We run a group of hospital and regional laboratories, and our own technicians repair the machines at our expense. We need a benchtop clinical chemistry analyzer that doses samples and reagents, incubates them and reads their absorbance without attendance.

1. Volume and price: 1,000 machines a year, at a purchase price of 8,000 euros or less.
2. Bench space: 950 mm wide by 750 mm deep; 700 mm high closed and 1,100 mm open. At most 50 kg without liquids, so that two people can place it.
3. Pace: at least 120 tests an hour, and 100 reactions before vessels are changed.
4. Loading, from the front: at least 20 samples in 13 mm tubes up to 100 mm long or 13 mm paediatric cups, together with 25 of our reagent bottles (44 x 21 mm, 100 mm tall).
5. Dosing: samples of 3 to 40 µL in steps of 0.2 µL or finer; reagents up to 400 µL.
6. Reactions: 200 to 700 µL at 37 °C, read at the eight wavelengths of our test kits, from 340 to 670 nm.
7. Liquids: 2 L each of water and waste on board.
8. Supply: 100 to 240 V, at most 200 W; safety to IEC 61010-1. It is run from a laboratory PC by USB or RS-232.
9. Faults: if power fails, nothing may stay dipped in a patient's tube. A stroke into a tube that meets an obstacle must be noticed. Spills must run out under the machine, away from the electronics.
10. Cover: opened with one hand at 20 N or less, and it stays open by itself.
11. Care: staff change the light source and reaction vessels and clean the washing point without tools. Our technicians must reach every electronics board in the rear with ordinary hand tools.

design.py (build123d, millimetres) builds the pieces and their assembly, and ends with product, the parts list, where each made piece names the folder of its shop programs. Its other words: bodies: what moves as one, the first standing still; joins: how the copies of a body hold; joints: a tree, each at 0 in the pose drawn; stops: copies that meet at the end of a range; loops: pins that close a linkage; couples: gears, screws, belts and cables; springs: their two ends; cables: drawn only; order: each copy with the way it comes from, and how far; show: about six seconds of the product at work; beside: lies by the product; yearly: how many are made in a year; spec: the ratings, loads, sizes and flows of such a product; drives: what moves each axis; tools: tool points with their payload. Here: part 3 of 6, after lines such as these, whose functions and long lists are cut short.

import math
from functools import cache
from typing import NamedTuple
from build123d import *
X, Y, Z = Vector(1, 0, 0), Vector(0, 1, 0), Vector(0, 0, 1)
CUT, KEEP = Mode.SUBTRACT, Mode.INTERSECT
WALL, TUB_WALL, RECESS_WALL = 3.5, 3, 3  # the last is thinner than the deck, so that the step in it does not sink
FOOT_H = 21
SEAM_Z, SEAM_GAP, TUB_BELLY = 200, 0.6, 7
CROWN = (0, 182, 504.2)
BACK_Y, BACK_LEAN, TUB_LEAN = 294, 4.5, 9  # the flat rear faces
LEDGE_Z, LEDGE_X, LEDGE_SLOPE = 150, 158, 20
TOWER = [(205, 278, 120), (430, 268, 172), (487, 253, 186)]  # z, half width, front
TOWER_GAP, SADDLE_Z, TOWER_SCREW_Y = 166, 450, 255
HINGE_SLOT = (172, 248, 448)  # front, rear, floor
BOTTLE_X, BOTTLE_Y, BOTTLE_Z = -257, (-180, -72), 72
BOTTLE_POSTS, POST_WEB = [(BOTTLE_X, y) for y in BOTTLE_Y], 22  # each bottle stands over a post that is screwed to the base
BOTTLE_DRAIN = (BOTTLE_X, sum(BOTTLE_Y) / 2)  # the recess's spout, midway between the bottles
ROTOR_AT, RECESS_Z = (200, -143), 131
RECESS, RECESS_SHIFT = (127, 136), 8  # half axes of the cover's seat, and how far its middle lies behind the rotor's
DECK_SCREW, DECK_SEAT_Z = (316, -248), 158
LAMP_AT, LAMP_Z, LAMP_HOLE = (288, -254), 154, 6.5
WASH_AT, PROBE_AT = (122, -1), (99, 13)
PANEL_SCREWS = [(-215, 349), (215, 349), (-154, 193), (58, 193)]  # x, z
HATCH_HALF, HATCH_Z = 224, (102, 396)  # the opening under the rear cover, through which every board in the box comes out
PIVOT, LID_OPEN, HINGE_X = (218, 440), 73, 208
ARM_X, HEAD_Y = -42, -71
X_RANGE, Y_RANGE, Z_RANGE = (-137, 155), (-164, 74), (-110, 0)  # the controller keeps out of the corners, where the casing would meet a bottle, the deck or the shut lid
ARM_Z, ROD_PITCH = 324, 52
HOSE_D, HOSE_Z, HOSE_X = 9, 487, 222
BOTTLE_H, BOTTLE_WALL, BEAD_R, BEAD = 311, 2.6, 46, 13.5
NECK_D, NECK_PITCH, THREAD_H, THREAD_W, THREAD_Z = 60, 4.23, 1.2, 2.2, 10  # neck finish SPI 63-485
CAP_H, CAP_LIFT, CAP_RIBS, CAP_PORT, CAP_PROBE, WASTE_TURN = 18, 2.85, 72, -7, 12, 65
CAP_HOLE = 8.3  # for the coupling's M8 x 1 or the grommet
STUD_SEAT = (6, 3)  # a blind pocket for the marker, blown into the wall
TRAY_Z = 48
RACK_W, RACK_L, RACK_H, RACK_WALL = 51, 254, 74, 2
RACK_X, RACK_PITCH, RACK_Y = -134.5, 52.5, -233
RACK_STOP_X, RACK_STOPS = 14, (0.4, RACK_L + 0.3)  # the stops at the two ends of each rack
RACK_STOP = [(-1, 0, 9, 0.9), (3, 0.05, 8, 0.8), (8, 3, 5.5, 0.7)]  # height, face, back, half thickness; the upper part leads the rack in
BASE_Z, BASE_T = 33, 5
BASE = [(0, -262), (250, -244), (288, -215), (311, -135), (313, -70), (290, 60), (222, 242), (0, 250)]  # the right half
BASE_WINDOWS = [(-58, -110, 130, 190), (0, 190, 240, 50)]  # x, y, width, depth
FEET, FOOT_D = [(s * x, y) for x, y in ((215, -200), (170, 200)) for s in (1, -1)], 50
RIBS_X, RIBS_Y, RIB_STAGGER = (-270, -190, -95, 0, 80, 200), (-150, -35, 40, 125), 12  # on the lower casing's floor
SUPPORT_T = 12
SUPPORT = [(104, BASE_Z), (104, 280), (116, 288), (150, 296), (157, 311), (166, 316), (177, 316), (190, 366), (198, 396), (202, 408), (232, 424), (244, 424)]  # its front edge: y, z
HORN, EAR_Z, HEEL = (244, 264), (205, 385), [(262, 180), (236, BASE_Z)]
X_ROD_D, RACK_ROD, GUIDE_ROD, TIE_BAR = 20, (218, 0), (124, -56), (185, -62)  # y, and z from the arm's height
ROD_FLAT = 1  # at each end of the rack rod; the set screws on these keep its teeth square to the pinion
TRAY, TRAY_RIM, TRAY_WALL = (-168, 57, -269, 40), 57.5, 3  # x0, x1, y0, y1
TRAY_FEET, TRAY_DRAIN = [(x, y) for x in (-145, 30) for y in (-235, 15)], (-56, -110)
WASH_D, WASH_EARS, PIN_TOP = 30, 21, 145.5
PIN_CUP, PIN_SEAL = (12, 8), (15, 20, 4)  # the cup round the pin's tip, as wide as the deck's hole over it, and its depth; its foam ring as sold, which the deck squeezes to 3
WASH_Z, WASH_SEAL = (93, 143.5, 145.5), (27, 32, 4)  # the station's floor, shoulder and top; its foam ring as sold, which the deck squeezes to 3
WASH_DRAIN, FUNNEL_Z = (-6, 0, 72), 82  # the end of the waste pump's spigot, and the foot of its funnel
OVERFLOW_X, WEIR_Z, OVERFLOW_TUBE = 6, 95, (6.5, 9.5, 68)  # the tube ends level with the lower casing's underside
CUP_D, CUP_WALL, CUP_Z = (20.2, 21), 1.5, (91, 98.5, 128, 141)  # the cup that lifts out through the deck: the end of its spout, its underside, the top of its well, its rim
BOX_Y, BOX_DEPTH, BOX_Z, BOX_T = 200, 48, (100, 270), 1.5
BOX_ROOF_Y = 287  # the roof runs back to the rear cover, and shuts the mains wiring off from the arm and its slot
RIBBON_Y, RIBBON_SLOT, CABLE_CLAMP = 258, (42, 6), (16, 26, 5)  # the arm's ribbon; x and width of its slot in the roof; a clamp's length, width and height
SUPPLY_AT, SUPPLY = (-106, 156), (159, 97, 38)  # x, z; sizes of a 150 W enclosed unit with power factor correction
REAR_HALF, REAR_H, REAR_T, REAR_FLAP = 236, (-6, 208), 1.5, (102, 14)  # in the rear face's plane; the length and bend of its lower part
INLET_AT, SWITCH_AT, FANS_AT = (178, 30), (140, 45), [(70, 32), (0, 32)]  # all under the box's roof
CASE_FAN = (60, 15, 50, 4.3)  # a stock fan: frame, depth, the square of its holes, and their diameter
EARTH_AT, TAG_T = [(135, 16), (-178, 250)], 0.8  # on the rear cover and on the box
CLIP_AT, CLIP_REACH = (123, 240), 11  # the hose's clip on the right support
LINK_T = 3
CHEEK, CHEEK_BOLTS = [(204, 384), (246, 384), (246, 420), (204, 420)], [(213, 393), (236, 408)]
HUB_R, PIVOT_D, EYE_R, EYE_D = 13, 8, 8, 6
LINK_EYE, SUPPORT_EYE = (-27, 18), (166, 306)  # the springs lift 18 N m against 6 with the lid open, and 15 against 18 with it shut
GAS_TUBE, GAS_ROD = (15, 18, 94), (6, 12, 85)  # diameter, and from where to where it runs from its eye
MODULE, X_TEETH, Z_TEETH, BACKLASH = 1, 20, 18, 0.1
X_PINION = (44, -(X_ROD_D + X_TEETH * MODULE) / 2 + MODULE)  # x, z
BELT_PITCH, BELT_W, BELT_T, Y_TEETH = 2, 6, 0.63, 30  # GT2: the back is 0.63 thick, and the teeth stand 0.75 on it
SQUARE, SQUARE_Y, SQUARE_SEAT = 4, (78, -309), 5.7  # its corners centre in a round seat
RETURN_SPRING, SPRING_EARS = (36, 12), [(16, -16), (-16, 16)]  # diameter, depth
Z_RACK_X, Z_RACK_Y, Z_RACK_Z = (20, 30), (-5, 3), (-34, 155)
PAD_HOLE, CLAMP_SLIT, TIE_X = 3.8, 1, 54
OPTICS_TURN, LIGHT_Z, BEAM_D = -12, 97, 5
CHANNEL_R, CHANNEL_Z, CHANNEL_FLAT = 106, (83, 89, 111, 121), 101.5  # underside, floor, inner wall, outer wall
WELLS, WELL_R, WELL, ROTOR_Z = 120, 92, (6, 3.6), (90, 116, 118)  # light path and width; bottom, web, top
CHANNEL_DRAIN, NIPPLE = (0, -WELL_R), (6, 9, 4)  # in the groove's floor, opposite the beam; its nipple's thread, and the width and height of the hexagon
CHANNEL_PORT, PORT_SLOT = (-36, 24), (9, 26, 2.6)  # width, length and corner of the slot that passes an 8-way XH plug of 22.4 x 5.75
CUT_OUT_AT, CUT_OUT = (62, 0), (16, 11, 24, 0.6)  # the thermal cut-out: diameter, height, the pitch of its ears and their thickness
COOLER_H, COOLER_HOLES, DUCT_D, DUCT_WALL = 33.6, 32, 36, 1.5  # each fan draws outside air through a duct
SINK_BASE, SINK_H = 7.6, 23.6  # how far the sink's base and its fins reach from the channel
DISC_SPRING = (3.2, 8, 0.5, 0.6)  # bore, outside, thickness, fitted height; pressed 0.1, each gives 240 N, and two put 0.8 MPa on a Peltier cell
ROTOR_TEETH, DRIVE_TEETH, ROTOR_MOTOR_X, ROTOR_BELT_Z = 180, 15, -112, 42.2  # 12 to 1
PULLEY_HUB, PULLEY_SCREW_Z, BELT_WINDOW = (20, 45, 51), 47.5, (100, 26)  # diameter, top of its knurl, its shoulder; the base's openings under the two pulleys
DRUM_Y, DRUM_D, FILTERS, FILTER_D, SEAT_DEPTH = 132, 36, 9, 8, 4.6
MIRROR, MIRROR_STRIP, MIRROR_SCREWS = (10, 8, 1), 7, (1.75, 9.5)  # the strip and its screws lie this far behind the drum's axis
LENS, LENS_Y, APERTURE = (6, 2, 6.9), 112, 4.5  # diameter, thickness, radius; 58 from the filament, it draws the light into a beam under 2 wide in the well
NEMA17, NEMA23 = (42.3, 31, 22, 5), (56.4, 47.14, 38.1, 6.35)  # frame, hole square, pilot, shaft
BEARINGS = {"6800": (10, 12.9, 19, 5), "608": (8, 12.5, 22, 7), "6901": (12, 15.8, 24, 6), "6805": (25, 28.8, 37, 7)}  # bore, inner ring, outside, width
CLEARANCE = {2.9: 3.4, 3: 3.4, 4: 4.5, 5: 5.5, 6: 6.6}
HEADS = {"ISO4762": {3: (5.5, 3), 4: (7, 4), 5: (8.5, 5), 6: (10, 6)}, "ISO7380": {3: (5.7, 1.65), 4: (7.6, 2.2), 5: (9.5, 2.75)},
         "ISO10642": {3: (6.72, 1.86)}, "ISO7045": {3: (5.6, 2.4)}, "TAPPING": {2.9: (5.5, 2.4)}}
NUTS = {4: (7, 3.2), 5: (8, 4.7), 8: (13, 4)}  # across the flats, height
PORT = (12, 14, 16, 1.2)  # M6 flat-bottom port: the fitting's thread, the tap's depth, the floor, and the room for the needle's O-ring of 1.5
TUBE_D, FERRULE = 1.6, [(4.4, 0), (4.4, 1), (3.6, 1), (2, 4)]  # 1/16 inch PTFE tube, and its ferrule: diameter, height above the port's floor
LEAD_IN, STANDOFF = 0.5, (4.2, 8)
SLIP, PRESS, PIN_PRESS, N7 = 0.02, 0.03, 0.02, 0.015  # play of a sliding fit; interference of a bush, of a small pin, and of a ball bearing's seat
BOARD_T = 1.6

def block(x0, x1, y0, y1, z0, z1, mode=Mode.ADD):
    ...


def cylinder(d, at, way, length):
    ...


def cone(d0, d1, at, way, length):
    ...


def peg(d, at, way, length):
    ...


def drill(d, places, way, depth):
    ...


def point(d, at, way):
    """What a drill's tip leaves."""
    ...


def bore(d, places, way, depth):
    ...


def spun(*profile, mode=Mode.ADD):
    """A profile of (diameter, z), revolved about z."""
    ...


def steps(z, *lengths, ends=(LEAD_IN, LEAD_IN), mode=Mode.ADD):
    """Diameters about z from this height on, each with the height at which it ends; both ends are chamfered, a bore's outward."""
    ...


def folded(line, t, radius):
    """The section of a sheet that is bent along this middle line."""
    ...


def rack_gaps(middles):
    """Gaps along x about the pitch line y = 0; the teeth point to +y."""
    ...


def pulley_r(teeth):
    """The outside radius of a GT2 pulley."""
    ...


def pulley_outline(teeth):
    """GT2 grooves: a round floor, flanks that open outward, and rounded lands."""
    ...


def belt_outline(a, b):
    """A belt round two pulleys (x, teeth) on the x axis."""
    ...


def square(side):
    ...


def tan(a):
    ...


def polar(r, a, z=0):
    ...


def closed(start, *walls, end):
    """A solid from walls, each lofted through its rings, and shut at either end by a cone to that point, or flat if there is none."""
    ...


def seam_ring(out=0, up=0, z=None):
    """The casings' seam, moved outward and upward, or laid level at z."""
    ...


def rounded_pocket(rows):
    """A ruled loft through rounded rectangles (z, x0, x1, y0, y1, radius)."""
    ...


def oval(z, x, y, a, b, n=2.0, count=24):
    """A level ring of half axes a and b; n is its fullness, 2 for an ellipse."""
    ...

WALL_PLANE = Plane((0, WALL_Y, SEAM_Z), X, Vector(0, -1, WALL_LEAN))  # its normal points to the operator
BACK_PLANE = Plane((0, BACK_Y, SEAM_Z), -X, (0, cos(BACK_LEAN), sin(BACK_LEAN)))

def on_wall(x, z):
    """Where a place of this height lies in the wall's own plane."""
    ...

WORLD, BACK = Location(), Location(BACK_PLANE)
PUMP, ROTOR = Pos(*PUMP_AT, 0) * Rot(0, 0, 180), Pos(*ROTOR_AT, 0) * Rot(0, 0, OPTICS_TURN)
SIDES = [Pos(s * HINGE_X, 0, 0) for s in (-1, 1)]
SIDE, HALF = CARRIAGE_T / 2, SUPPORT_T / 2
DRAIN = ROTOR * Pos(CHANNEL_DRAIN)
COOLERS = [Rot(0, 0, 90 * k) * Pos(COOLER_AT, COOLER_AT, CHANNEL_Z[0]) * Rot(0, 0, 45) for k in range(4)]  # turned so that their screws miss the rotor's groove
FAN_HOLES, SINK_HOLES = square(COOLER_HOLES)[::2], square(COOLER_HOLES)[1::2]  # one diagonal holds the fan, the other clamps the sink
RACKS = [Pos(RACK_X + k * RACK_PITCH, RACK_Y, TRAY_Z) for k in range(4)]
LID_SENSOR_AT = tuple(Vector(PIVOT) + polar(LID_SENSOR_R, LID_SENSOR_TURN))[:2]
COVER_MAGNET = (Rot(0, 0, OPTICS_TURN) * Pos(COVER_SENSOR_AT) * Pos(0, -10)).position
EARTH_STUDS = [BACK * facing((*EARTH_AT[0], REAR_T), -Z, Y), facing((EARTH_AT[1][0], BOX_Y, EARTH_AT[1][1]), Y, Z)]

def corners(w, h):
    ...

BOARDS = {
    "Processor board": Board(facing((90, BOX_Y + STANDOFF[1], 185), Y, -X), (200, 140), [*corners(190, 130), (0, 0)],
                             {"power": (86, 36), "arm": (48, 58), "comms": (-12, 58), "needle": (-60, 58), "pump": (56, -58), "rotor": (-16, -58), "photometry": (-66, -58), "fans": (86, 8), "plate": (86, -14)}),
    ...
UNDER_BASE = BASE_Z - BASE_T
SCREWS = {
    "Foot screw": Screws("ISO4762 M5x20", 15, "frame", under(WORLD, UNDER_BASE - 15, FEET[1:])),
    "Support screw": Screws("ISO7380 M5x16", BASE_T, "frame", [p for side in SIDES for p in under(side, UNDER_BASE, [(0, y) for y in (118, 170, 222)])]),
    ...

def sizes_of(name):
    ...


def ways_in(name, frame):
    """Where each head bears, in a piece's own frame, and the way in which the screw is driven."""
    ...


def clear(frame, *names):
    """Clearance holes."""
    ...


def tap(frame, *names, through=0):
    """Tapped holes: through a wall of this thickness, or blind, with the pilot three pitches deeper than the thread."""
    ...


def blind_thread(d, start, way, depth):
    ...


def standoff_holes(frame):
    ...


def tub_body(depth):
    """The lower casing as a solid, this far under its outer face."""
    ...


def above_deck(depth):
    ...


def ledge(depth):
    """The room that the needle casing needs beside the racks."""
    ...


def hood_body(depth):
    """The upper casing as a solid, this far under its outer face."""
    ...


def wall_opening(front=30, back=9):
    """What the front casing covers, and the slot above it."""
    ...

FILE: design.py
def hatch_opening(depth=12):
    with BuildPart() as opening:
        with BuildSketch(BACK_PLANE.offset(-depth)) as outline:
            Polygon((-HATCH_HALF - 6, -190), (HATCH_HALF + 6, -190), (HATCH_HALF, HATCH_Z[1] - SEAM_Z), (-HATCH_HALF, HATCH_Z[1] - SEAM_Z), align=None)
        extrude(amount=depth + 5)
    return opening.part


def hinge_slots():
    """Open upward, from each tower's front face to behind the hinge arm; the floor is round."""
    front, rear, floor = HINGE_SLOT
    with BuildPart() as slots:
        with BuildSketch(Plane.XZ.offset(12 - front)) as notch:
            for x in (HINGE_X, -HINGE_X):
                Polygon((x - 8, floor), (x + 8, floor), (x + 10, 495), (x - 10, 495), align=None)
            fillet(notch.vertices().group_by(Axis.Y)[0], 7.5)
        extrude(amount=front - 12 - rear)
        add([rounded_pocket([(z, s * HINGE_X - 14, s * HINGE_X + 14, front - 30, y, 12) for z, y in ((floor - 1, rear - 1), (496, rear))]) for s in (1, -1)], mode=KEEP)
    return slots.solids()


def rotor_opening():
    with BuildPart() as opening:
        with BuildSketch(Plane((*ROTOR_AT, RECESS_Z - 8))):
            Circle(CHANNEL_R + 1)
            with Locations(Rot(0, 0, OPTICS_TURN) * Pos(-14, 117)):
                RectangleRounded(64, 42, 8)
        extrude(amount=8.5)
    return opening.part

def bottle_post(x, y):
    top = BOTTLE_Z - WALL + 1
    with BuildPart() as post:
        add(cone(9, 10, (x, y, BASE_Z), Z, top - BASE_Z))
        web = rounded_pocket([(z, -reach, reach, -t, t, 0.4) for z, reach, t in ((BASE_Z, 7, 0.7), (top, POST_WEB, 1.05))])
        add([web.moved(Pos(x, y) * Rot(0, 0, turn)) for turn in (45, 135)])
        add([cylinder(5, (x, y, BASE_Z), Z, 9), cone(5, 4.4, (x, y, BASE_Z + 9), Z, top - BASE_Z - 9)], mode=CUT)
    return post.part


def hood_room():
    with BuildPart() as room:
        add(hood_body(WALL))
        add([cone(13, 14, (s * DECK_SCREW[0], DECK_SCREW[1], DECK_SEAT_Z - 3), Z, 24) for s in (1, -1)] + [bottle_post(*p) for p in BOTTLE_POSTS], mode=CUT)
    return room.part


def lip_end():
    """The lip stops where the casings' flat backs begin."""
    return Solid.make_box(528, 100, 198, Plane((-264, BACK_Y - 12, 0)))


def deck_wells():
    return [cone(8.4, 9.2, (s * DECK_SCREW[0], DECK_SCREW[1], DECK_SEAT_Z), Z, 22) for s in (1, -1)]


def hood_holes():
    """The holes along the mould's pull: for the screws and the needle."""
    holes = [cylinder(d, (*p, LEDGE_Z - WALL - 1), Z, WALL + 2) for d, p in ((22, WASH_AT), (PIN_CUP[0], PROBE_AT))]
    for s in (1, -1):
        deck = Vector(s * DECK_SCREW[0], DECK_SCREW[1], DECK_SEAT_Z)
        holes += [cylinder(4.5, deck - Z * 4, Z, 5), cylinder(4.5, (s * HINGE_X, TOWER_SCREW_Y, TOWER[-1][0] - WALL - 1), Z, WALL + 2)]
    return holes + deck_wells()


def hood_openings():
    land = cylinder(120, CROWN, Z, 5)  # the gate's land
    return [wall_opening(), hatch_opening(), lip_end(), rotor_opening(), *hinge_slots(), *hood_holes(), land]


def make_upper_casing():
    with BuildPart() as casing:
        add(hood_body(0))
        add(hood_room(), mode=CUT)
        add(hood_openings(), mode=CUT)
        add(cone(9, 10, (*BOTTLE_DRAIN, FOOT_H), Z, BOTTLE_Z - WALL + 1 - FOOT_H))  # the spout ends level with the lower casing's underside
        add(cone(5, 6, (*BOTTLE_DRAIN, FOOT_H), Z, BOTTLE_Z + 1 - FOOT_H), mode=CUT)
        drill(5, [WALL_PLANE.from_local_coords((*on_wall(*p), 1)) for p in PANEL_SCREWS], -WALL_PLANE.z_dir, 7)
        drill(LAMP_HOLE, [(*LAMP_AT, LAMP_Z - 10)], Z, 25)
    return casing.part


def over_seam(up, out=30, top=330):
    """All that lies above the seam, along the casings' walls."""
    a, b, c, d = seam_ring(-12, up), seam_ring(out, up), seam_ring(out, z=top), seam_ring(-12, z=top - 60)
    return closed((0, 0, top - 70), [d, a], [a, b], [b, c], end=(0, 0, top + 10))


def tub_room():
    """The hollow of the lower casing, with the ribs and bosses that carry the base and the posts that carry the deck."""
    floor = FOOT_H + TUB_WALL - 1
    with BuildPart() as room:
        add(tub_body(TUB_WALL))
        ribs = [(x, x, RIBS_Y[0] - 45, RIBS_Y[-1] + 20) for x in RIBS_X]
        ribs += [(a + 0.5, b - 0.5, y + k % 2 * RIB_STAGGER, y + k % 2 * RIB_STAGGER) for k, (a, b) in enumerate(zip(RIBS_X, RIBS_X[1:])) for y in RIBS_Y]
        add([rounded_pocket([(z, x0 - t, x1 + t, y0 - t, y1 + t, 0.5) for z, t in ((floor, 0.9), (UNDER_BASE, 0.78))]) for x0, x1, y0, y1 in ribs], mode=CUT)
        add([cone(11, 10.8, (x, y, floor), Z, UNDER_BASE - floor) for x, y in FEET + BOTTLE_POSTS], mode=CUT)
        for top in (Vector(s * DECK_SCREW[0], DECK_SCREW[1], DECK_SEAT_Z - 3) for s in (1, -1)):
            add(cone(8.4, 9.6, top, -Z, 70) - cylinder(5, top, -Z, 9) - cone(5, 4.2, top - Z * 9, -Z, 61), mode=CUT)
    return room.part


def tub_slots():
    """Air slots under the mouth of each cooler's duct, and under the electronics."""
    slots = [(p.X + 6.5 * k, p.Y, 16 - 1.5 * k * k) for p in ((ROTOR * c).position for c in COOLERS) for k in range(-2, 3)] + [(x, 196, 32) for x in range(-81, 82, 9) if x]
    return [rounded_pocket([(z, x - w, x + w, y - half - w + 2, y + half + w - 2, 1.9) for z, w in ((FOOT_H - 1, 2), (FOOT_H + TUB_WALL + 1, 2.2))]) for x, y, half in slots]


def tub_holes():
    """For the feet, the posts' screws, the drains of tray, bottles' recess and heating channel, and the wash station's overflow."""
    screws = [cylinder(CLEARANCE[d], (x, y, FOOT_H - 1), Z, 12) for d, places in ((6, FEET), (5, BOTTLE_POSTS)) for x, y in places]
    return [*screws, *(cylinder(12, (x, y, FOOT_H - 1), Z, TUB_WALL + 2) for x, y in (TRAY_DRAIN, BOTTLE_DRAIN, (DRAIN.position.X, DRAIN.position.Y), (WASH_AT[0] + OVERFLOW_X, WASH_AT[1])))]


def tub_hatch(grow=0):
    """The lower part of the rear opening, open toward the seam."""
    low, sill, mouth = HATCH_Z[0] - grow, HATCH_HALF - 4 + grow, HATCH_HALF + 4 + grow
    with BuildPart() as opening:
        with BuildSketch(Plane.XZ.offset(34 - BACK_Y)):
            Polygon((-sill, low), (sill, low), (mouth, 300), (-mouth, 300), align=None)
        extrude(amount=-114)
    return opening.part


@cache
def make_lower_casing():
    with BuildPart() as casing:
        add(tub_body(0))
        add(tub_room(), mode=CUT)
        add(over_seam(-SEAM_GAP), mode=CUT)
        add(tub_hatch(), mode=CUT)
        add(tub_slots() + tub_holes(), mode=CUT)
    return casing.part


def over_cover(depth):
    """All above it: it lies flush with the deck, and at the left with the ledge, where the needle casing passes over it."""
    to_cover = Pos(-ROTOR_AT[0], -ROTOR_AT[1], -RECESS_Z)
    return [above_deck(depth).moved(to_cover), ledge(depth).moved(to_cover * Pos(2, 0, 0)), grip_hollow(depth), cone(24 + 2 * depth, 27 + 2 * depth, (0, RECESS_SHIFT, 50 - depth), Z, 40)]


def grip_hollow(depth):
    """The finger hollow: an arc round the middle."""
    def arc(z, w):
        with BuildSketch(Plane.XY.offset(z)) as slot:
            SlotArc(Edge.make_circle(52, start_angle=-10, end_angle=95), w)
        return slot.sketch.face().outer_wire()
    return Solid.make_loft([arc(38 - depth, 26 + 2 * depth), arc(90, 30 + 2 * depth)], ruled=True)


def rotor_cover_room(wall=3):
    """All under the cover's plate, less the skirt that keeps the light out and the channel that takes the magnet."""
    (a, b), magnet = RECESS, COVER_MAGNET
    with BuildPart() as room:
        block(-200, 200, -200, 200, -20, 100)
        add(over_cover(wall), mode=CUT)
        outer, inner = (Solid.make_loft([oval(z, 0, RECESS_SHIFT, a - 9 + s * t, b - 9 + s * t) for z, t in ((0, 0.7), (90, 1.6))], ruled=True) for s in (1, -1))
        gap = rounded_pocket([(z, -54 + d, 12 - d, 90, 160, 2) for z, d in ((-1, 0), (28, 2))]).rotate(Axis.Z, OPTICS_TURN)  # for the lamp and the filter cover
        add(outer - inner - gap, mode=CUT)
        slit = rounded_pocket([(z, magnet.X - w, magnet.X + w, magnet.Y - 6, magnet.Y, 0.3) for z, w in ((0, 1.6), (82, 0.85))])
        add(cone(6.8, 8.3, magnet + Z * 1.5, Z, 80) - cone(4.2, 2.7, magnet, Z, 82) - slit, mode=CUT)
    return room.part


def make_rotor_cover():
    (a, b), left = RECESS, rounded_pocket([(z, -200, LEDGE_X + 20 - ROTOR_AT[0] + d, -200, 200, 1) for z, d in ((-1, 0), (91, 1))])
    on_seat, in_pit = (Solid.make_loft([oval(z, 0, RECESS_SHIFT, a - inset - d, b - inset - d) for z, d in ((0, 0), (90, 1))], ruled=True) for inset in (1.6, 5.9))
    with BuildPart() as cover:
        add(on_seat)
        add(left - in_pit, mode=CUT)
        add(over_cover(0), mode=CUT)
        add(rotor_cover_room(), mode=CUT)
        drill(16, [(-WELL_R, 0, 0)], Z, 90)
    return cover.part


# ---- Standard parts
@cache
def screw(name):
    """A screw of that set: the head bears on z = 0. A set screw's origin is its top."""
    kind, d, length = sizes_of(name)
    head, high = HEADS[kind][d] if kind in HEADS else (d, 0)
    tip = [(0, -length), (0.2 * d, -length), (d, 0.8 * d - length)] if kind == "TAPPING" else [(0, -length), (0.77 * d, -length), (d, 0.12 * d - length)]
    dome = [(d, 0), (head, 0), (head, 0.4 * high), (0.88 * head, 0.75 * high), (0.6 * head, high), (0, high)]
    top = {"ISO4762": [(d, 0), (head, 0), (head, 0.9 * high), (0.9 * head, high), (0, high)], "ISO10642": [(d, -high), (head, 0), (0, 0)], "ISO4026": [(d, 0), (0, 0)],
           "ISO7380": [(d, 0), (head, 0), (head, 0.15 * high), (0.9 * head, 0.4 * high), (0.7 * head, 0.75 * high), (0.45 * head, high), (0, high)]}.get(kind, dome)
    with BuildPart() as part:
        spun(*tip, *top)
        with BuildSketch(Plane.XY.offset(top[-1][1])):
            if kind in ("ISO7045", "TAPPING"):
                Rectangle(0.5 * head, 0.7)
                Rectangle(0.7, 0.5 * head)
            else:
                keys = {"ISO4762": {3: 2.5, 4: 3, 5: 4, 6: 5}, "ISO4026": {3: 1.5, 4: 2}}.get(kind, {3: 2, 4: 2.5, 5: 3})
                RegularPolygon(keys[d] / 2, 6, major_radius=False)
        extrude(amount=-0.55 * (high or d), mode=CUT)
    return part.part


def fitted(name):
    kind, _, length = sizes_of(name)
    return [seat * Pos(0, 0, length * (kind == "ISO4026")) for seat in SCREWS[name].seats]


def far_side(name):
    """Where the nuts of these screws bear."""
    return [seat * Pos(0, 0, -SCREWS[name].grip) * Rot(180, 0, 0) for seat in SCREWS[name].seats]


@cache
def sleeve(inside, outside, length, start=0):
    """A washer, spacer, insert, seal or buffer."""
    with BuildPart() as part:
        peg(outside, (0, 0, start), Z, length)
        if inside:
            drill(inside, [(0, 0, start)], Z, length)
    return part.part


@cache
def nut(d, collar=0):
    across, height = NUTS[d]
    with BuildPart() as part:
        with BuildSketch():
            RegularPolygon(across / 2, 6, major_radius=False)
        extrude(amount=height)
        if collar:
            peg(across - 0.5, (0, 0, height), Z, collar)
        drill(d, [(0, 0, 0)], Z, height + collar)
    return part.part


def lock_nut(d):
    return nut(d, {4: 1.8, 5: 1.5}[d])


@cache
def o_ring(bore_d, cord):
    """As sold, before it is squeezed."""
    with BuildPart() as part:
        Torus((bore_d + cord) / 2, cord / 2)
    return part.part


@cache
def clinch_nut():
    with BuildPart() as part:
        steps(-0.9, (STANDOFF[0], 0), (6.3, 1.5), ends=(0, 0))
        drill(3, [(0, 0, -0.9)], Z, 2.4)
    return part.part


@cache
def column(length):
    """A hexagon spacer, tapped M4 at its foot, with an M4 stud on top."""
    with BuildPart() as part:
        with BuildSketch():
            RegularPolygon(3.5, 6, major_radius=False)
        extrude(amount=length)
        peg(4, (0, 0, length), Z, 6)
        drill(4, [(0, 0, 0)], Z, 10)
    return part.part


@cache
def clip(groove, outside, t, gap):
    """An E-clip or circlip, open toward +x."""
    with BuildPart() as part:
        with BuildSketch():
            Circle(outside / 2)
            Circle(groove / 2, mode=CUT)
            with Locations((outside / 2, 0)):
                Rectangle(outside, gap, mode=CUT)
        extrude(amount=t)
    return part.part


@cache
def bearing(size, outer):
    d, ring_d, outside, width = BEARINGS[size]
    return sleeve(ring_d + 0.1, outside, width) if outer else sleeve(d, ring_d, width)


@cache
def bushing(size, housing=0, groove=(0, 0)):
    """A linear bushing about its middle, with its circlip grooves on either side of the housing."""
    d, outside, length = size
    with BuildPart() as part:
        steps(-length / 2, (outside, length / 2), ends=(0.4, 0.4))
        for s in (1, -1) if housing else ():
            add(sleeve(groove[0], outside + 1, groove[1], s * (housing + groove[1]) / 2 - groove[1] / 2), mode=CUT)
        drill(d + 0.04, [(0, 0, -length / 2)], Z, length)
    return part.part


# ---- Bought units; a motor's face is z = 0 and its shaft points to +z
@cache
def stepper_17():
    frame, holes, pilot, shaft = NEMA17
    with BuildPart() as case:
        for z0, z1, corner in ((-33, -24, 3.5), (-24, -8, 6), (-8, 0, 3.5)):
            with BuildSketch(Plane.XY.offset(z0)) as outline:
                Rectangle(frame, frame)
                chamfer(outline.vertices(), corner)
            extrude(amount=z1 - z0)
        peg(pilot, (0, 0, 0), Z, 2)
        block(frame / 2, frame / 2 + 6, -8, 8, -33, -25)
        drill(3, [(x, y, 0) for x, y in square(holes)], -Z, 5.5)
        drill(shaft + 0.06, [(0, 0, -33)], Z, 35)
    return case.part


@cache
def stepper_23():
    frame, holes, pilot, shaft = NEMA23
    with BuildPart() as case:
        with BuildSketch():
            RectangleRounded(frame, frame, 4)
        extrude(amount=-5)
        steps(-41, (frame - 0.4, -31), (frame - 1.4, -12), (frame - 0.4, -5), ends=(1, 0))
        peg(pilot, (0, 0, 0), Z, 1.6)
        block(-8, 8, frame / 2 - 3, frame / 2 + 5, -40, -31)
        drill(5, [(x, y, 0) for x, y in square(holes)], -Z, 5)
        drill(shaft + 0.06, [(0, 0, -41)], Z, 43)
    return case.part


@cache
def motor_shaft(d, inside, length):
    with BuildPart() as shaft:
        steps(-inside, (d, length), ends=(0, 0.3))
        block(d / 2 - 0.5, d, -d, d, 5, length, CUT)
    return shaft.part


@cache
def pulley(teeth, hub=0):
    """A GT2 pulley on its hub; without a hub, the wheel of an idler."""
    with BuildPart() as part:
        extrude(Pos(0, 0, 7.5) * pulley_outline(teeth), amount=BELT_W + 1)
        for z in (6.5, 14.5):
            peg(2 * pulley_r(teeth) + 3.4, (0, 0, z), Z, 1)
        if hub:
            peg(hub, (0, 0, 0), Z, 6.5)
            drill(3, [(0, 0, 3.25)], X, hub)
        drill(NEMA17[3] + SLIP if hub else 10.06, [(0, 0, 0)], Z, 16)
    return part.part


def belt(a, b):
    with BuildPart() as part:
        extrude(belt_outline(a, b), amount=BELT_W / 2, both=True)
    return part.part


@cache
def photosensor():
    """A slotted sensor on one ear; the slot lies parallel to the face that carries it."""
    with BuildPart() as sensor:
        block(-4, 4, -3, 3, 0, 2)
        block(4, 16, -3, 3, 0, 11)
        block(8, 16, -3, 3, 3.5, 7.5, CUT)
        drill(3.2, [(0, 0, 0)], Z, 2)
    return sensor.part


@cache
def hall_switch():
    with BuildPart() as sensor:
        block(-4, 4, -3, 3, 0, 2)
        block(4, 15, -3, 3, 0, 4)
        drill(3.2, [(0, 0, 0)], Z, 2)
    return sensor.part


@cache
def gas_spring(tube):
    """The tube or the rod, with its eye on the x axis."""
    d, start, end = GAS_TUBE if tube else GAS_ROD
    with BuildPart() as part:
        peg(13, (-LINK_T / 2 + 0.05, 0, 0), X, LINK_T - 0.1)
        block(-LINK_T / 2 + 0.05, LINK_T / 2 - 0.05, -2.5, 2.5, 0, start)
        steps(start, (d, end), ends=(d / 10, d / 10))
        drill(EYE_D, [(-5, 0, 0)], X, 10)
        if tube:
            drill(GAS_ROD[0] + 0.06, [(0, 0, end)], -Z, end - start - 5)
    return part.part


def return_spring():
    """A spiral spring in its drum, which is open toward the end plate."""
    d, depth = RETURN_SPRING
    with BuildPart() as drum:
        peg(d, (0, 0, 0), Z, depth)
        for x, y in SPRING_EARS:
            peg(11, (x, y, 0), Z, depth)
        drill(d - 2, [(0, 0, 0)], Z, depth - 2)
        turns = [[polar(6 + 11.5 * k / 96 + t, 15 * k) for k in range(97)] for t in (0, 0.4)]
        strip = Face(Wire([Edge.make_spline(turns[0]), Edge.make_line(turns[0][-1], turns[1][-1]), Edge.make_spline(turns[1][::-1]), Edge.make_line(turns[1][0], turns[0][0])]))
        add(Solid.extrude(strip.moved(Pos(0, 0, 1)), Z * (depth - 2.5)))
        drill(10.06, [(0, 0, 0)], Z, depth)
        drill(CLEARANCE[3], [(x, y, 0) for x, y in SPRING_EARS], Z, depth)
    return drum.part


def spring_arbor():
    """A spanner on its flats winds the spring, and the set screw then locks it on the square shaft."""
    end = RETURN_SPRING[1] + 13
    with BuildPart() as arbor:
        steps(0.5, (10, end))
        drill(SQUARE_SEAT, [(0, 0, 0)], Z, end)
        for x in (-5, 4):
            block(x, x + 1, -5, 5, end - 4, end, CUT)
        drill(3, [(0, 0, RETURN_SPRING[1] + 5.5)], X, 6)
    return arbor.part


@cache
def tube_fitting():
    """An M6 flangeless nut for 1/16 inch PTFE tube. Its head stays off the port's face, so that all its force goes through its cone into the ferrule."""
    floor = -PORT[2]
    with BuildPart() as fitting:
        steps(floor + 1.5, (4.6, -PORT[0]), (6, 2), (8, 9), (4, 13), ends=(0, LEAD_IN))
        spun((0, floor), *((d, floor + z) for d, z in FERRULE), (0, floor + FERRULE[-1][1]), mode=CUT)
        drill(TUBE_D + 0.1, [(0, 0, 13)], -Z, 13 + PORT[2])
    return fitting.part


@cache
def ferrule():
    """Its cone closes on the tube, which it grips and seals; its flat face seals on the port's floor."""
    with BuildPart() as part:
        spun((TUBE_D, 0), *FERRULE, (TUBE_D, FERRULE[-1][1]))
    return part.part


def valve():
    with BuildPart() as part:
        block(-21, 21, -6, 6, 0, 2)
        block(-12, 12, -12, 12, 0, 24)
        peg(22, (0, -12, 12), -Y, 30)
        for x in (-7, 0, 7):
            peg(4, (x, 12, 12), Y, 8)
            drill(1.7, [(x, 20, 12)], -Y, 14)
        drill(CLEARANCE[3], [(-17, 0, 0), (17, 0, 0)], Z, 2)
    return part.part


def waste_pump():
    with BuildPart() as part:
        block(-8, 8, -29, 29, 0, 3)
        block(-36, -6, -18, 18, 0, 32)
        peg(28, (-6, 0, 17), X, 44)
        for z in (9, 23):
            peg(3.6, (-21, 18, z), Y, 10)
            drill(2, [(-21, 28, z)], -Y, 16)
        drill(CLEARANCE[4], [(0, -24, 0), (0, 24, 0)], Z, 3)
    return part.part


def mains_unit():
    w, h, t = SUPPLY
    with BuildPart() as unit:
        block(-w / 2, w / 2, -h / 2, h / 2, 0, t)
        block(w / 2 - 16, w / 2, -h / 2 + 2, h / 2 - 2, 14, t, CUT)
        with BuildSketch(Plane.XY.offset(t)):
            with Locations((-8, 0)), GridLocations(8, 40, 15, 2):
                Rectangle(3, 32)
        extrude(amount=-1, mode=CUT)
        drill(3, [(x, y, 0) for x, y in corners(120, 60)], Z, 6)
    return unit.part


def mains_inlet():
    """IEC 60320 C14 with a drawer for two fuses; it snaps into the panel."""
    with BuildPart() as inlet:
        block(-13.5, 13.5, -15.5, 15.5, -26, 0)
        block(-15.5, 15.5, -17.5, 17.5, 0, 2.5)
        for s in (1, -1):
            block(s * 13.5 - 0.5, s * 13.5 + 0.5, -5, 5, -REAR_T - 2, -REAR_T)
        block(-12, 12, -2, 14, -14, 2.5, CUT)
        block(-11, 11, -14, -5, 2, 2.5, CUT)
        for x, y in ((-7, 4), (7, 4), (0, 8)):
            block(x - 1, x + 1, y - 2, y + 2, -14, -1)
    return inlet.part


def rocker_switch():
    with BuildPart() as switch:
        block(-9.5, 9.5, -6.35, 6.35, -11, 0)
        block(-10.5, 10.5, -7.5, 7.5, 0, 2)
        block(-3.9, 3.9, -2.4, 2.4, -17.1, -11)
        with BuildSketch(Plane.XZ):
            Polygon((-8.3, 2), (8.3, 2), (8.3, 5.1), (0, 3.1), (-8.3, 3.1), align=None)
        extrude(amount=5, both=True)
    return switch.part


def fan_rotor(frame, z0, z1):
    """Cuts a fan's throat, and leaves its hub and blades standing in it."""
    drill(frame - 3, [(0, 0, z0)], Z, z1 - z0)
    peg(frame * 0.45, (0, 0, z0), Z, z1 - z0)
    for k in range(7):
        add(Solid.make_box(frame / 2 - 1, z1 - z0 - 1, 0.8, Plane((0, 0, z0 + 1))).rotate(Axis((0, 0, z0 + 1), X), 40).rotate(Axis.Z, 360 * k / 7))


@cache
def case_fan():
    frame, depth, holes, d = CASE_FAN
    with BuildPart() as fan:
        with BuildSketch():
            RectangleRounded(frame, frame, 4)
        extrude(amount=-depth)
        fan_rotor(frame, -depth, 0)
        drill(d, [(x, y, 0) for x, y in square(holes)], -Z, depth)
    return fan.part


@cache
def peltier():
    with BuildPart() as cell:
        block(-12.5, 12.5, -12.5, 12.5, -3.6, 0)
    return cell.part


@cache
def cooler(recess):
    """A finned sink; a Peltier cell lies in the recess. Two corners have no fins, so that the clamp's screws bear on its base."""
    with BuildPart() as sink:
        block(-20, 20, -20, 20, -SINK_H, -3)
        if recess:
            block(-12.55, 12.55, -12.55, 12.55, -3 - recess, -3, CUT)
        for k in range(-3, 4):
            block(-20, 20, 3.6 * k - 1.2, 3.6 * k + 1.2, -SINK_H, -SINK_BASE, CUT)
        for x, y in SINK_HOLES:
            block(x - 5, x + 5, y - 5, y + 5, -SINK_H, -SINK_BASE, CUT)
        drill(CLEARANCE[3], [(x, y, 0) for x, y in SINK_HOLES], -Z, SINK_H)
        drill(3, [(x, y, -SINK_H) for x, y in FAN_HOLES], Z, 8)
    return sink.part


@cache
def cooler_fan():
    with BuildPart() as fan:
        with BuildSketch(Plane.XY.offset(-SINK_H)):
            RectangleRounded(40, 40, 3)
        extrude(amount=SINK_H - COOLER_H)
        fan_rotor(40, -COOLER_H, -SINK_H)
        drill(CLEARANCE[3], [(x, y, -COOLER_H) for x, y in square(COOLER_HOLES)], Z, COOLER_H - SINK_H)
    return fan.part


@cache
def disc_spring():
    """As fitted; the screw's head bears on z = 0."""
    inside, outside, t, high = DISC_SPRING
    with BuildPart() as spring:
        spun((inside, 0), (inside + 1, 0), (outside, t - high), (outside, -high), (outside - 1, -high), (inside, -t))
    return spring.part


def cut_out():
    """KSD301: its cap lies on z = 0, with an ear on either side, and its two tabs point along y."""
    d, high, pitch, ear = CUT_OUT
    with BuildPart() as switch:
        with BuildSketch():
            SlotOverall(pitch + 8, 8)
        extrude(amount=-ear)
        peg(d, (0, 0, 0), -Z, high)
        block(-3.15, 3.15, -d, d, 0.6 - high, 1.4 - high)
        drill(CLEARANCE[3], [(s * pitch / 2, 0, 0) for s in (-1, 1)], -Z, ear)
    return switch.part


def harness_plug():
    width, length, corner = PORT_SLOT
    with BuildPart() as plug:
        with BuildSketch():
            RectangleRounded(width + 1, length + 1, corner + 0.5)
            Circle(2.25, mode=CUT)
        extrude(amount=CHANNEL_Z[1] - CHANNEL_Z[0])
    return plug.part


def halogen_lamp():
    """A G4 capsule; its pins point to -z, and its filament lies at z = 12."""
    with BuildPart() as lamp:
        block(-4.5, 4.5, -1.5, 1.5, 0, 6)
        spun((0, 5), (6, 5), (9, 8), (9, 18), (6, 21), (2, 22), (0, 23.5))
        for x in (-2, 2):
            peg(0.7, (x, 0, -7), Z, 7)
    return lamp.part


def lens():
    """Its flat face is z = 0."""
    d, t, r = LENS
    with BuildPart() as glass:
        peg(d, (0, 0, 0), Z, t)
        with Locations((0, 0, t - r)):
            Sphere(r, mode=KEEP)
    return glass.part


def mirror_glass():
    length, width, t = MIRROR
    with BuildPart() as glass:
        block(-width / 2, width / 2, -length / 2, length / 2, -t, 0)
    return glass.part


def thumb_screw():
    with BuildPart() as part:
        steps(-6, (3, 0), (6, 5), (12, 7.5), ends=(0.35, 0.3))
    return part.part


@cache
def filter_holder():
    """Its rib is squeezed in the drum's seat, and it is drawn out by the lip above its neck."""
    d = FILTER_D - 0.2
    with BuildPart() as holder:
        spun((0, 0), (d, 0), (d, 0.3), (d + 0.6, 1), (d, 1.7), (d, 2.2), (d - 1.8, 2.2), (d - 1.8, 3.2), (d - 0.2, 3.2), (d - 0.2, 4), (0, 4))
    return holder.part


def lamp_socket():
    with BuildPart() as socket:
        peg(16.4, (0, 0, -9), Z, 9)
        drill(0.7, [(-2, 0, 0), (2, 0, 0)], -Z, 8)
    return socket.part


def led():
    with BuildPart() as lamp:
        spun((0, 0), (5.8, 0), (5.8, 1), (5, 1), (5, 6.1), (4.3, 7.4), (2.5, 8.3), (0, 8.6))
        block(-1.5, 1.5, -0.25, 0.25, -4, 0)
    return lamp.part


def photodiode():
    with BuildPart() as diode:
        block(-3.5, 3.5, -1.5, 1.5, 0, 7)
    return diode.part


@cache
def foot():
    with BuildPart() as part:
        spun((16, 0), (FOOT_D - 6, 0), (FOOT_D, FOOT_H), (CLEARANCE[5], FOOT_H), (CLEARANCE[5], UNDER_BASE - 15), (16, UNDER_BASE - 15))
    return part.part


def levelling_foot():
    """The front right one is set by 2 mm either way, and its nut locks it."""
    with BuildPart() as part:
        spun((0, 0), (FOOT_D - 6, 0), (FOOT_D - 2, 12), (5, 12), (5, BASE_Z + 2), (0, BASE_Z + 2))
    return part.part


def cap_liner():
    with BuildPart() as liner:
        spun((NECK_D - 8, -3), (NECK_D - 1, -3), (NECK_D - 1, -2), (NECK_D - 8, -2))
    return liner.part


def level_probe(length):
    with BuildPart() as probe:
        spun((0, -length), (3, -length), (3, -4.5), (4.8, -2.1), (3.9, -2.1), (3.9, 2.25), (8, 2.25), (7, 16), (0, 16))
    return probe.part


def dip_tube():
    """z = 0 is the cap's disc."""
    with BuildPart() as tube:
        steps(8 - BOTTLE_H, (12, 28 - BOTTLE_H), (3.25, 16), ends=(1, 0))
        drill(1.6, [(0, 0, 16)], -Z, BOTTLE_H + 8)
    return tube.part


def marker_stud():
    """z = 0 is the bottle's outer face; its rib is squeezed in the pocket."""
    d = STUD_SEAT[0]
    with BuildPart() as stud:
        spun((0, -2.6), (d - 0.6, -2.6), (d + 0.8, -1.6), (d - 0.2, -0.9), (d - 0.2, 0.2), (9, 0.2), (8.4, 1.4), (5, 2.4), (0, 2.7))
    return stud.part


@cache
def ribbon_clamp():
    """z = 0 is the face that it sticks to; the ribbon runs along x."""
    length, width, height = CABLE_CLAMP
    with BuildPart() as part:
        block(-length / 2, length / 2, -width / 2, width / 2, 0, height)
        block(-length / 2, length / 2, 4 - width / 2, width / 2 - 4, height / 2 - 1.2, height / 2 + 1.2, CUT)
    return part.part


def cap_grommet():
    with BuildPart() as grommet:
        spun((3.2, -3.5), (10, -3.5), (10, -2), (CAP_HOLE, -2), (CAP_HOLE, 2.2), (15, 2.2), (15, 9), (12, 12), (3.2, 12))
    return grommet.part


def waste_coupling():
    """Its panel half goes through the cap's disc, and a nut holds it from below."""
    with BuildPart() as coupling:
        spun((4, -8), (7, -8), (8, -7.5), (8, 2.2), (18, 2.2), (18, 9), (14, 9), (14, 18), (16, 18), (16, 30), (6, 30), (6, 36), (0, 36), (0, 26), (4, 26))
        block(5, 11, -4, 4, 12, 16)
        peg(3.6, polar(7, WASTE_TURN, 24), polar(1, WASTE_TURN), 7)
        drill(2, [(0, 0, 24)], polar(1, WASTE_TURN), 14)
    return coupling.part


def drain_nipple():
    """z = 0 is its sealing face; its thread ends flush with the groove's floor."""
    (d, across, height), length = NIPPLE, CHANNEL_Z[1] - CHANNEL_Z[0]
    with BuildPart() as nipple:
        with BuildSketch():
            RegularPolygon(across / 2, 6, major_radius=False)
        extrude(amount=-height)
        peg(d, (0, 0, 0), Z, length)
        spun((0, -height), (5, -height), (5, -height - 6), (5.7, -height - 6), (4.6, -height - 10), (0, -height - 10))
        drill(3.5, [(0, 0, length)], -Z, length + height + 10)
    return nipple.part


def hose_tie():
    """A cable tie round the hose and the top bracket's tongue."""
    low = Z_RACK_Z[1]
    with BuildPart() as tie:
        for grow, mode in ((1, Mode.ADD), (0, CUT)):
            with BuildSketch(Plane.YZ.offset(TIE_X)):
                with BuildLine(mode=Mode.PRIVATE) as rim:
                    Line((-4 - grow, low - grow), (4 + grow, low - grow))
                    CenterArc((0, HOSE_Z - ARM_Z), HOSE_D / 2 + grow, 0, 360)
                make_hull(rim.edges())
            extrude(amount=1.25, both=True, mode=mode)
        block(TIE_X - 2.2, TIE_X + 2.2, -2, 2, low - 4, low - 0.5)
    return tie.part


def hose_clip():
    """A P-clip; z = 0 is the face that carries it."""
    middle = (-CLIP_REACH, -5, HOSE_D / 2 + 1)
    with BuildPart() as part:
        peg(HOSE_D + 2, middle, Y, 10)
        block(-CLIP_REACH, 5, -5, 5, 0, 2)
        drill(HOSE_D, [middle], Y, 10)
        drill(CLEARANCE[4], [(0, 0, 0)], Z, 2)
    return part.part


@cache
def earth_tag():
    with BuildPart() as tag:
        peg(8, (0, 0, 0), Z, TAG_T)
        block(-2, 2, -14, -3, 0, TAG_T)
        drill(4.3, [(0, 0, 0)], Z, TAG_T)
    return tag.part

# ---- Chassis
def make_base_plate():
    with BuildPart() as base:
        with BuildSketch(Plane.XY.offset(UNDER_BASE)) as outline:
            Polygon(*BASE, *((-x, y) for x, y in BASE[-2:0:-1]), align=None)
            fillet(outline.vertices(), 20)
            for x, y, w, d in BASE_WINDOWS:
                with Locations((x, y)):
                    RectangleRounded(w, d, 10, mode=CUT)
        extrude(amount=BASE_T)
        drill(DUCT_D + 1, [(ROTOR * c).position for c in COOLERS], -Z, 60)
        with BuildSketch(Plane(ROTOR * Pos(0, 0, BASE_Z))):  # the rotor's belt goes on from below
            Circle(BELT_WINDOW[0] / 2)
            SlotCenterPoint((ROTOR_MOTOR_X / 2, 0), (ROTOR_MOTOR_X, 0), BELT_WINDOW[1])
        extrude(amount=-BASE_T, mode=CUT)
        clear(WORLD, "Support screw", "Tray screw", "Wash station screw", "Column screw")
        drill(5, [(*FEET[0], UNDER_BASE)], Z, BASE_T)
        drill(12, [(WASH_AT[0] + OVERFLOW_X, WASH_AT[1], UNDER_BASE), (*BOTTLE_DRAIN, UNDER_BASE), DRAIN.position + Z * UNDER_BASE], Z, BASE_T)
        drill(CLEARANCE[4], [(*p, UNDER_BASE) for p in BOTTLE_POSTS], Z, BASE_T)
        tap(WORLD, "Foot screw", "Rotor plate screw", "Sensor screw", through=BASE_T)
        standoff_holes(WORLD)
    return base.part


def eye_pocket():
    """The floor of the pocket for the gas spring's eye; it opens forward and upward."""
    with BuildSketch(Plane.YZ.offset(-LINK_T / 2)) as floor:
        with Locations((SUPPORT_EYE[0] - 12, SUPPORT_EYE[1] + 12)):
            RectangleRounded(44, 40, EYE_R)
    return floor.sketch


def make_x_support():
    """Left and right are alike: each has the holes of both."""
    ear = [(BACK_Y - (z - SEAM_Z) * tan(BACK_LEAN), z) for z in EAR_Z[::-1]]
    top = TOWER[-1][0] - WALL
    with BuildPart() as support:
        with BuildSketch(Plane.YZ) as outline:
            Polygon(*SUPPORT, (HORN[0], top), (HORN[1], top), (HORN[1], EAR_Z[1] + 10), *ear, *HEEL, align=None)
            fillet([v for v in outline.vertices() if BASE_Z < v.Y < top], 6)
        extrude(amount=HALF, both=True)
        for y, z in (RACK_ROD, GUIDE_ROD):
            bore(X_ROD_D + SLIP, [(HALF, y, ARM_Z + z)], -X, SUPPORT_T)
        extrude(eye_pocket(), amount=HALF + LINK_T / 2, mode=CUT)
        drill(EYE_D, [(HALF, *SUPPORT_EYE)], -X, SUPPORT_T)
        clear(SIDES[0], "Tie screw", "Cheek screw", "Box screw")
        tap(SIDES[0], "Valve screw", "Waste pump screw", "X flag screw", through=SUPPORT_T)
        tap(SIDES[1], "Hose clip screw", through=SUPPORT_T)
        tap(SIDES[0], "Support screw", "Tower screw", "Rear cover screw")
        tap(SIDES[0], "X rod screw", through=11)
        start, way = ways_in("X rod screw", SIDES[0])[1]
        add([cylinder(5, start - way * 10, -way, 30), point(5, start - way * 10, way)], mode=CUT)
    return support.part


def make_x_guide_rod():
    with BuildPart() as rod:
        steps(-HINGE_X - HALF, (X_ROD_D, HINGE_X + HALF), ends=(1, 1))
    return rod.part


RACK_GAPS = [ARM_X + X_PINION[0] + k * math.pi * MODULE for k in range(round(X_RANGE[0] / math.pi) - 4, round(X_RANGE[1] / math.pi) + 5)]


def make_x_rack_rod():
    """Guide and rack in one: along z, with its teeth toward +y."""
    with BuildPart() as rod:
        steps(-HINGE_X - HALF, (X_ROD_D, HINGE_X + HALF), ends=(1, 1))
        pitch_line = Plane((0, X_ROD_D / 2 - MODULE, 0), Z, -X)
        extrude([pitch_line * gap for gap in rack_gaps(RACK_GAPS)], amount=X_ROD_D, both=True, mode=CUT)
        for z in (-HINGE_X, HINGE_X):
            block(X_ROD_D / 2 - ROD_FLAT, X_ROD_D, -X_ROD_D, X_ROD_D, z - HALF, z + HALF, CUT)
    return rod.part


def make_tie_bar():
    with BuildPart() as bar:
        steps(HALF - HINGE_X, (X_ROD_D, HINGE_X - HALF))
        for s in (1, -1):
            blind_thread(6, (0, 0, s * (HINGE_X - HALF)), -Z * s, 15)
    return bar.part


def tray_hollow():
    """Ribs at its sides and stops at its ends give each rack a pocket of its own; spills drain between them."""
    x0, x1, y0, y1 = TRAY
    with BuildPart() as hollow:
        add(rounded_pocket([(z, x0 + t, x1 - t, y0 + t, y1 - t, 9) for z, t in ((TRAY_Z, TRAY_WALL + 0.3), (TRAY_RIM + 1, TRAY_WALL))]))
        for x in (RACK_X + (k - 0.5) * RACK_PITCH for k in range(len(RACKS) + 1)):
            add(rounded_pocket([(z, x - t, x + t, RACK_Y, RACK_Y + RACK_L, 0.4) for z, t in ((TRAY_Z - 1, 0.65), (TRAY_Z + 3, 0.55))]), mode=CUT)
        stop = rounded_pocket([(z, -t, t, face, back, 0.4) for z, face, back, t in RACK_STOP])
        add([stop.moved(rack * Pos(s * RACK_STOP_X, y) * Rot(0, 0, turn)) for rack in RACKS for s in (-1, 1) for y, turn in zip(RACK_STOPS, (180, 0))], mode=CUT)
    return hollow.part


def make_rack_tray():
    x0, x1, y0, y1 = TRAY
    floor = TRAY_Z - TRAY_WALL
    with BuildPart() as tray:
        add(rounded_pocket([(z, x0 + t, x1 - t, y0 + t, y1 - t, 12) for z, t in ((floor, 0.3), (TRAY_RIM, 0))]))
        add(tray_hollow(), mode=CUT)
        add([cone(7, 7.4, (x, y, BASE_Z), Z, floor - BASE_Z) for x, y in TRAY_FEET])
        add([cone(2.4, 2.1, (x, y, BASE_Z), Z, floor - BASE_Z) for x, y in TRAY_FEET], mode=CUT)
        add(cone(9, 9.8, (*TRAY_DRAIN, FOOT_H + 2), Z, floor - FOOT_H - 2))
        add(cone(5, 6.4, (*TRAY_DRAIN, FOOT_H + 2), Z, TRAY_Z - FOOT_H - 2), mode=CUT)
    return tray.part


def make_sensing_plate():
    """It carries the level signal under the racks."""
    with BuildPart() as plate:
        with BuildSketch(Plane.XY.offset(TRAY_Z - TRAY_WALL)):
            with Locations((RACK_X + 1.5 * RACK_PITCH, RACK_Y + RACK_L / 2 - 4)):
                RectangleRounded(4 * RACK_PITCH, RACK_L + 18, 6)
            with Locations(*TRAY_FEET):
                Circle(4, mode=CUT)
            with Locations(TRAY_DRAIN):
                Circle(6, mode=CUT)
        extrude(amount=-0.5)
    return plate.part


def make_wash_station():
    """The cup stands on its ribs, and drains into the funnel that the waste pump empties. What runs over, if either is blocked, leaves the housing by the overflow."""
    (floor, shoulder, top), drain = WASH_Z, Vector(WASH_DRAIN)
    funnel, overflow = Vector(drain.X, 0, FUNNEL_Z), Vector(OVERFLOW_X, 0, FUNNEL_Z)
    with BuildPart() as station:
        add([cone(WASH_D + 2.2, WASH_D, (0, 0, BASE_Z), Z, shoulder - BASE_Z), cone(WASH_SEAL[0] + 0.5, WASH_SEAL[0] + 0.4, Z * shoulder, Z, top - shoulder)])
        add(rounded_pocket([(z, -w, w, -WASH_EARS, WASH_EARS, 0.3) for z, w in ((BASE_Z, 0.9), (BASE_Z + 12, 0.75))]))
        add([cone(6.4, 6, (0, s * WASH_EARS, BASE_Z), Z, 13) for s in (1, -1)])
        add(cone(WASH_D - 3, WASH_D - 4.2, (0, 0, BASE_Z), Z, floor - 2.5 - BASE_Z), mode=CUT)
        add(cone(WASH_D - 6, WASH_D - 5, Z * floor, Z, top - floor), mode=CUT)
        seat = rounded_pocket([(z, 7 + d, 13, d - 0.8, 0.8 - d, 0.3) for z, d in ((floor - 1, 0), (CUP_Z[1], 0.1))])
        guide = rounded_pocket([(z, CUP_D[0] / 2 + 0.2 + d, 13, d - 0.7, 0.7 - d, 0.3) for z, d in ((CUP_Z[1] - 1, 0), (CUP_Z[1] + 20, 0.25))])
        add([rib.rotate(Axis.Z, a) for rib in (seat, guide) for a in (60, 120, 240, 300)])
        add([cone(3.8, 4.4, drain, Z, FUNNEL_Z - drain.Z), cone(5.5, 11.5, funnel, Z, floor - FUNNEL_Z), cone(7.2, 7.6, overflow, Z, floor - FUNNEL_Z),
             cone(7.6, 7.4, (OVERFLOW_X, 0, floor), Z, WEIR_Z - floor)])
        add([cone(2, 2.3, drain, Z, FUNNEL_Z - drain.Z), cone(2.3, 8, funnel, Z, floor - FUNNEL_Z), cone(4.6, 5, overflow, Z, WEIR_Z - FUNNEL_Z)], mode=CUT)
        add([cone(2.4, 2.1, (0, s * WASH_EARS, BASE_Z), Z, 11) for s in (1, -1)], mode=CUT)
        add(rounded_pocket([(z, -20, -8, -w, w, 1) for z, w in ((BASE_Z, 6), (BASE_Z + 24, 5))]), mode=CUT)
    return station.part


def make_wash_cup():
    """The water that the needle gives rises round it in the narrow well, and runs over to the spout. A fingertip lifts the cup out for cleaning."""
    end, low, well, rim = CUP_Z
    floor, spout = Z * (low + CUP_WALL), Vector(WASH_DRAIN[0], 0, end)
    with BuildPart() as cup:
        add(cone(*CUP_D, Z * low, Z, rim - low))
        add(cone(*(d - 2 * CUP_WALL for d in CUP_D), floor, Z, rim - floor.Z), mode=CUT)
        add([cone(7.2, 6.6, floor, Z, well - floor.Z), cone(5.5, 5.8, spout, Z, low - end)])
        add([cone(3.6, 4.2, floor, Z, well - floor.Z), cone(3.2, 3.5, spout, Z, floor.Z - end)], mode=CUT)
    return cup.part


def make_adjustment_pin():
    """The needle finds its own position on its tip. The cup round the tip catches drops, and is sealed to the deck."""
    cup, floor = PIN_CUP[0], PIN_TOP - PIN_CUP[1]
    with BuildPart() as pin:
        steps(BASE_Z, (12, floor - 4), (PIN_SEAL[1], WASH_Z[1]), (PIN_SEAL[0] + 0.4, PIN_TOP), ends=(LEAD_IN, 0))
        spun((4, floor), (cup, floor), (cup, PIN_TOP), (4 - 2 * LEAD_IN, PIN_TOP), (4, PIN_TOP - LEAD_IN), mode=CUT)
        blind_thread(4, (0, 0, BASE_Z), Z, 8.4)
    return pin.part


def make_electronics_box():
    half, (low, high), m, rear = HINGE_X - HALF, BOX_Z, BOX_T / 2, BOX_Y + BOX_DEPTH
    with BuildPart() as box:
        extrude(Plane.YZ * folded([(BOX_ROOF_Y, high - m), (BOX_Y + m, high - m), (BOX_Y + m, low + m), (rear, low + m)], BOX_T, BOX_T), amount=half - 4, both=True)
        extrude(Plane.XY.offset((low + high) / 2) * folded([(m - half, rear), (m - half, BOX_Y + m), (half - m, BOX_Y + m), (half - m, rear)], BOX_T, BOX_T), amount=(high - low) / 2 - 4, both=True)
        with BuildSketch(Plane.XY.offset(low - 1)):
            with Locations((0, BOX_Y + 26)), GridLocations(44, 9, 8, 3):
                SlotOverall(34, 4)
        extrude(amount=BOX_T + 2, mode=CUT)
        with BuildSketch(Plane.XY.offset(high)):
            with Locations((RIBBON_SLOT[0], BOX_ROOF_Y)):
                SlotOverall(2 * (BOX_ROOF_Y - RIBBON_Y + 12), RIBBON_SLOT[1], rotation=90)
        extrude(amount=-BOX_T, mode=CUT)
        clear(WORLD, "Mains unit screw")
        for place in far_side("Box screw"):
            drill(STANDOFF[0], [place.position], Plane(place).z_dir, BOX_T)
        drill(4, [EARTH_STUDS[1].position], Y, BOX_T)
        standoff_holes(WORLD)
    return box.part


def make_rear_cover():
    low, high = REAR_H
    comms, knee = BOARDS["Communications board"], Vector(low, REAR_T / 2)
    with BuildPart() as cover:
        extrude(Plane.YZ * folded([(high, REAR_T / 2), knee, knee - polar(*REAR_FLAP)], REAR_T, REAR_T), amount=REAR_HALF, both=True)
        fillet(cover.edges().filter_by(lambda e: abs(e.length - REAR_T) < 0.01 and abs(e.center().Y - low) > 20), 8)
        with BuildSketch():
            with Locations(INLET_AT):
                Rectangle(27.2, 31.2)
            with Locations(SWITCH_AT):
                Rectangle(19.2, 12.9)
            with Locations(EARTH_AT[0]):
                Circle(2)
            for x, y in FANS_AT:
                for k in range(-3, 4):
                    with Locations((x, y + 7.5 * k)):
                        SlotOverall(2 * math.sqrt(28**2 - (7.5 * k) ** 2), 4.5)
            for plug, w, h, drop in (("usb", 15, 14, 1.2), ("main", 32, 13.5, 0), ("auxiliary", 32, 13.5, 0)):
                with Locations(BACK.inverse() * comms.place * Pos(*comms.plugs[plug], STANDOFF[1] + BOARD_T - REAR_T) * Pos(0, -drop)):
                    RectangleRounded(w, h, 1)
        extrude(amount=REAR_T, mode=CUT)
        clear(BACK, "Rear cover screw", "Fan screw")
        standoff_holes(BACK)
    return cover.part


# ---- Hinges, each piece in the plane x = 0
def make_hinge_cheek():
    with BuildPart() as cheek:
        with BuildSketch(Plane.YZ):
            with BuildLine(mode=Mode.PRIVATE) as rim:
                Polyline(*CHEEK, close=True)
                CenterArc(PIVOT, HUB_R + 1, 0, 360)
            make_hull(rim.edges())
            with Locations(*CHEEK_BOLTS):
                Circle(CLEARANCE[5] / 2, mode=CUT)
        extrude(amount=LINK_T / 2, both=True)
        drill(PIVOT_D, [(-LINK_T, *PIVOT)], X, 2 * LINK_T)
        drill(3, [(-LINK_T, *LID_SENSOR_AT)], X, 2 * LINK_T)
    return cheek.part
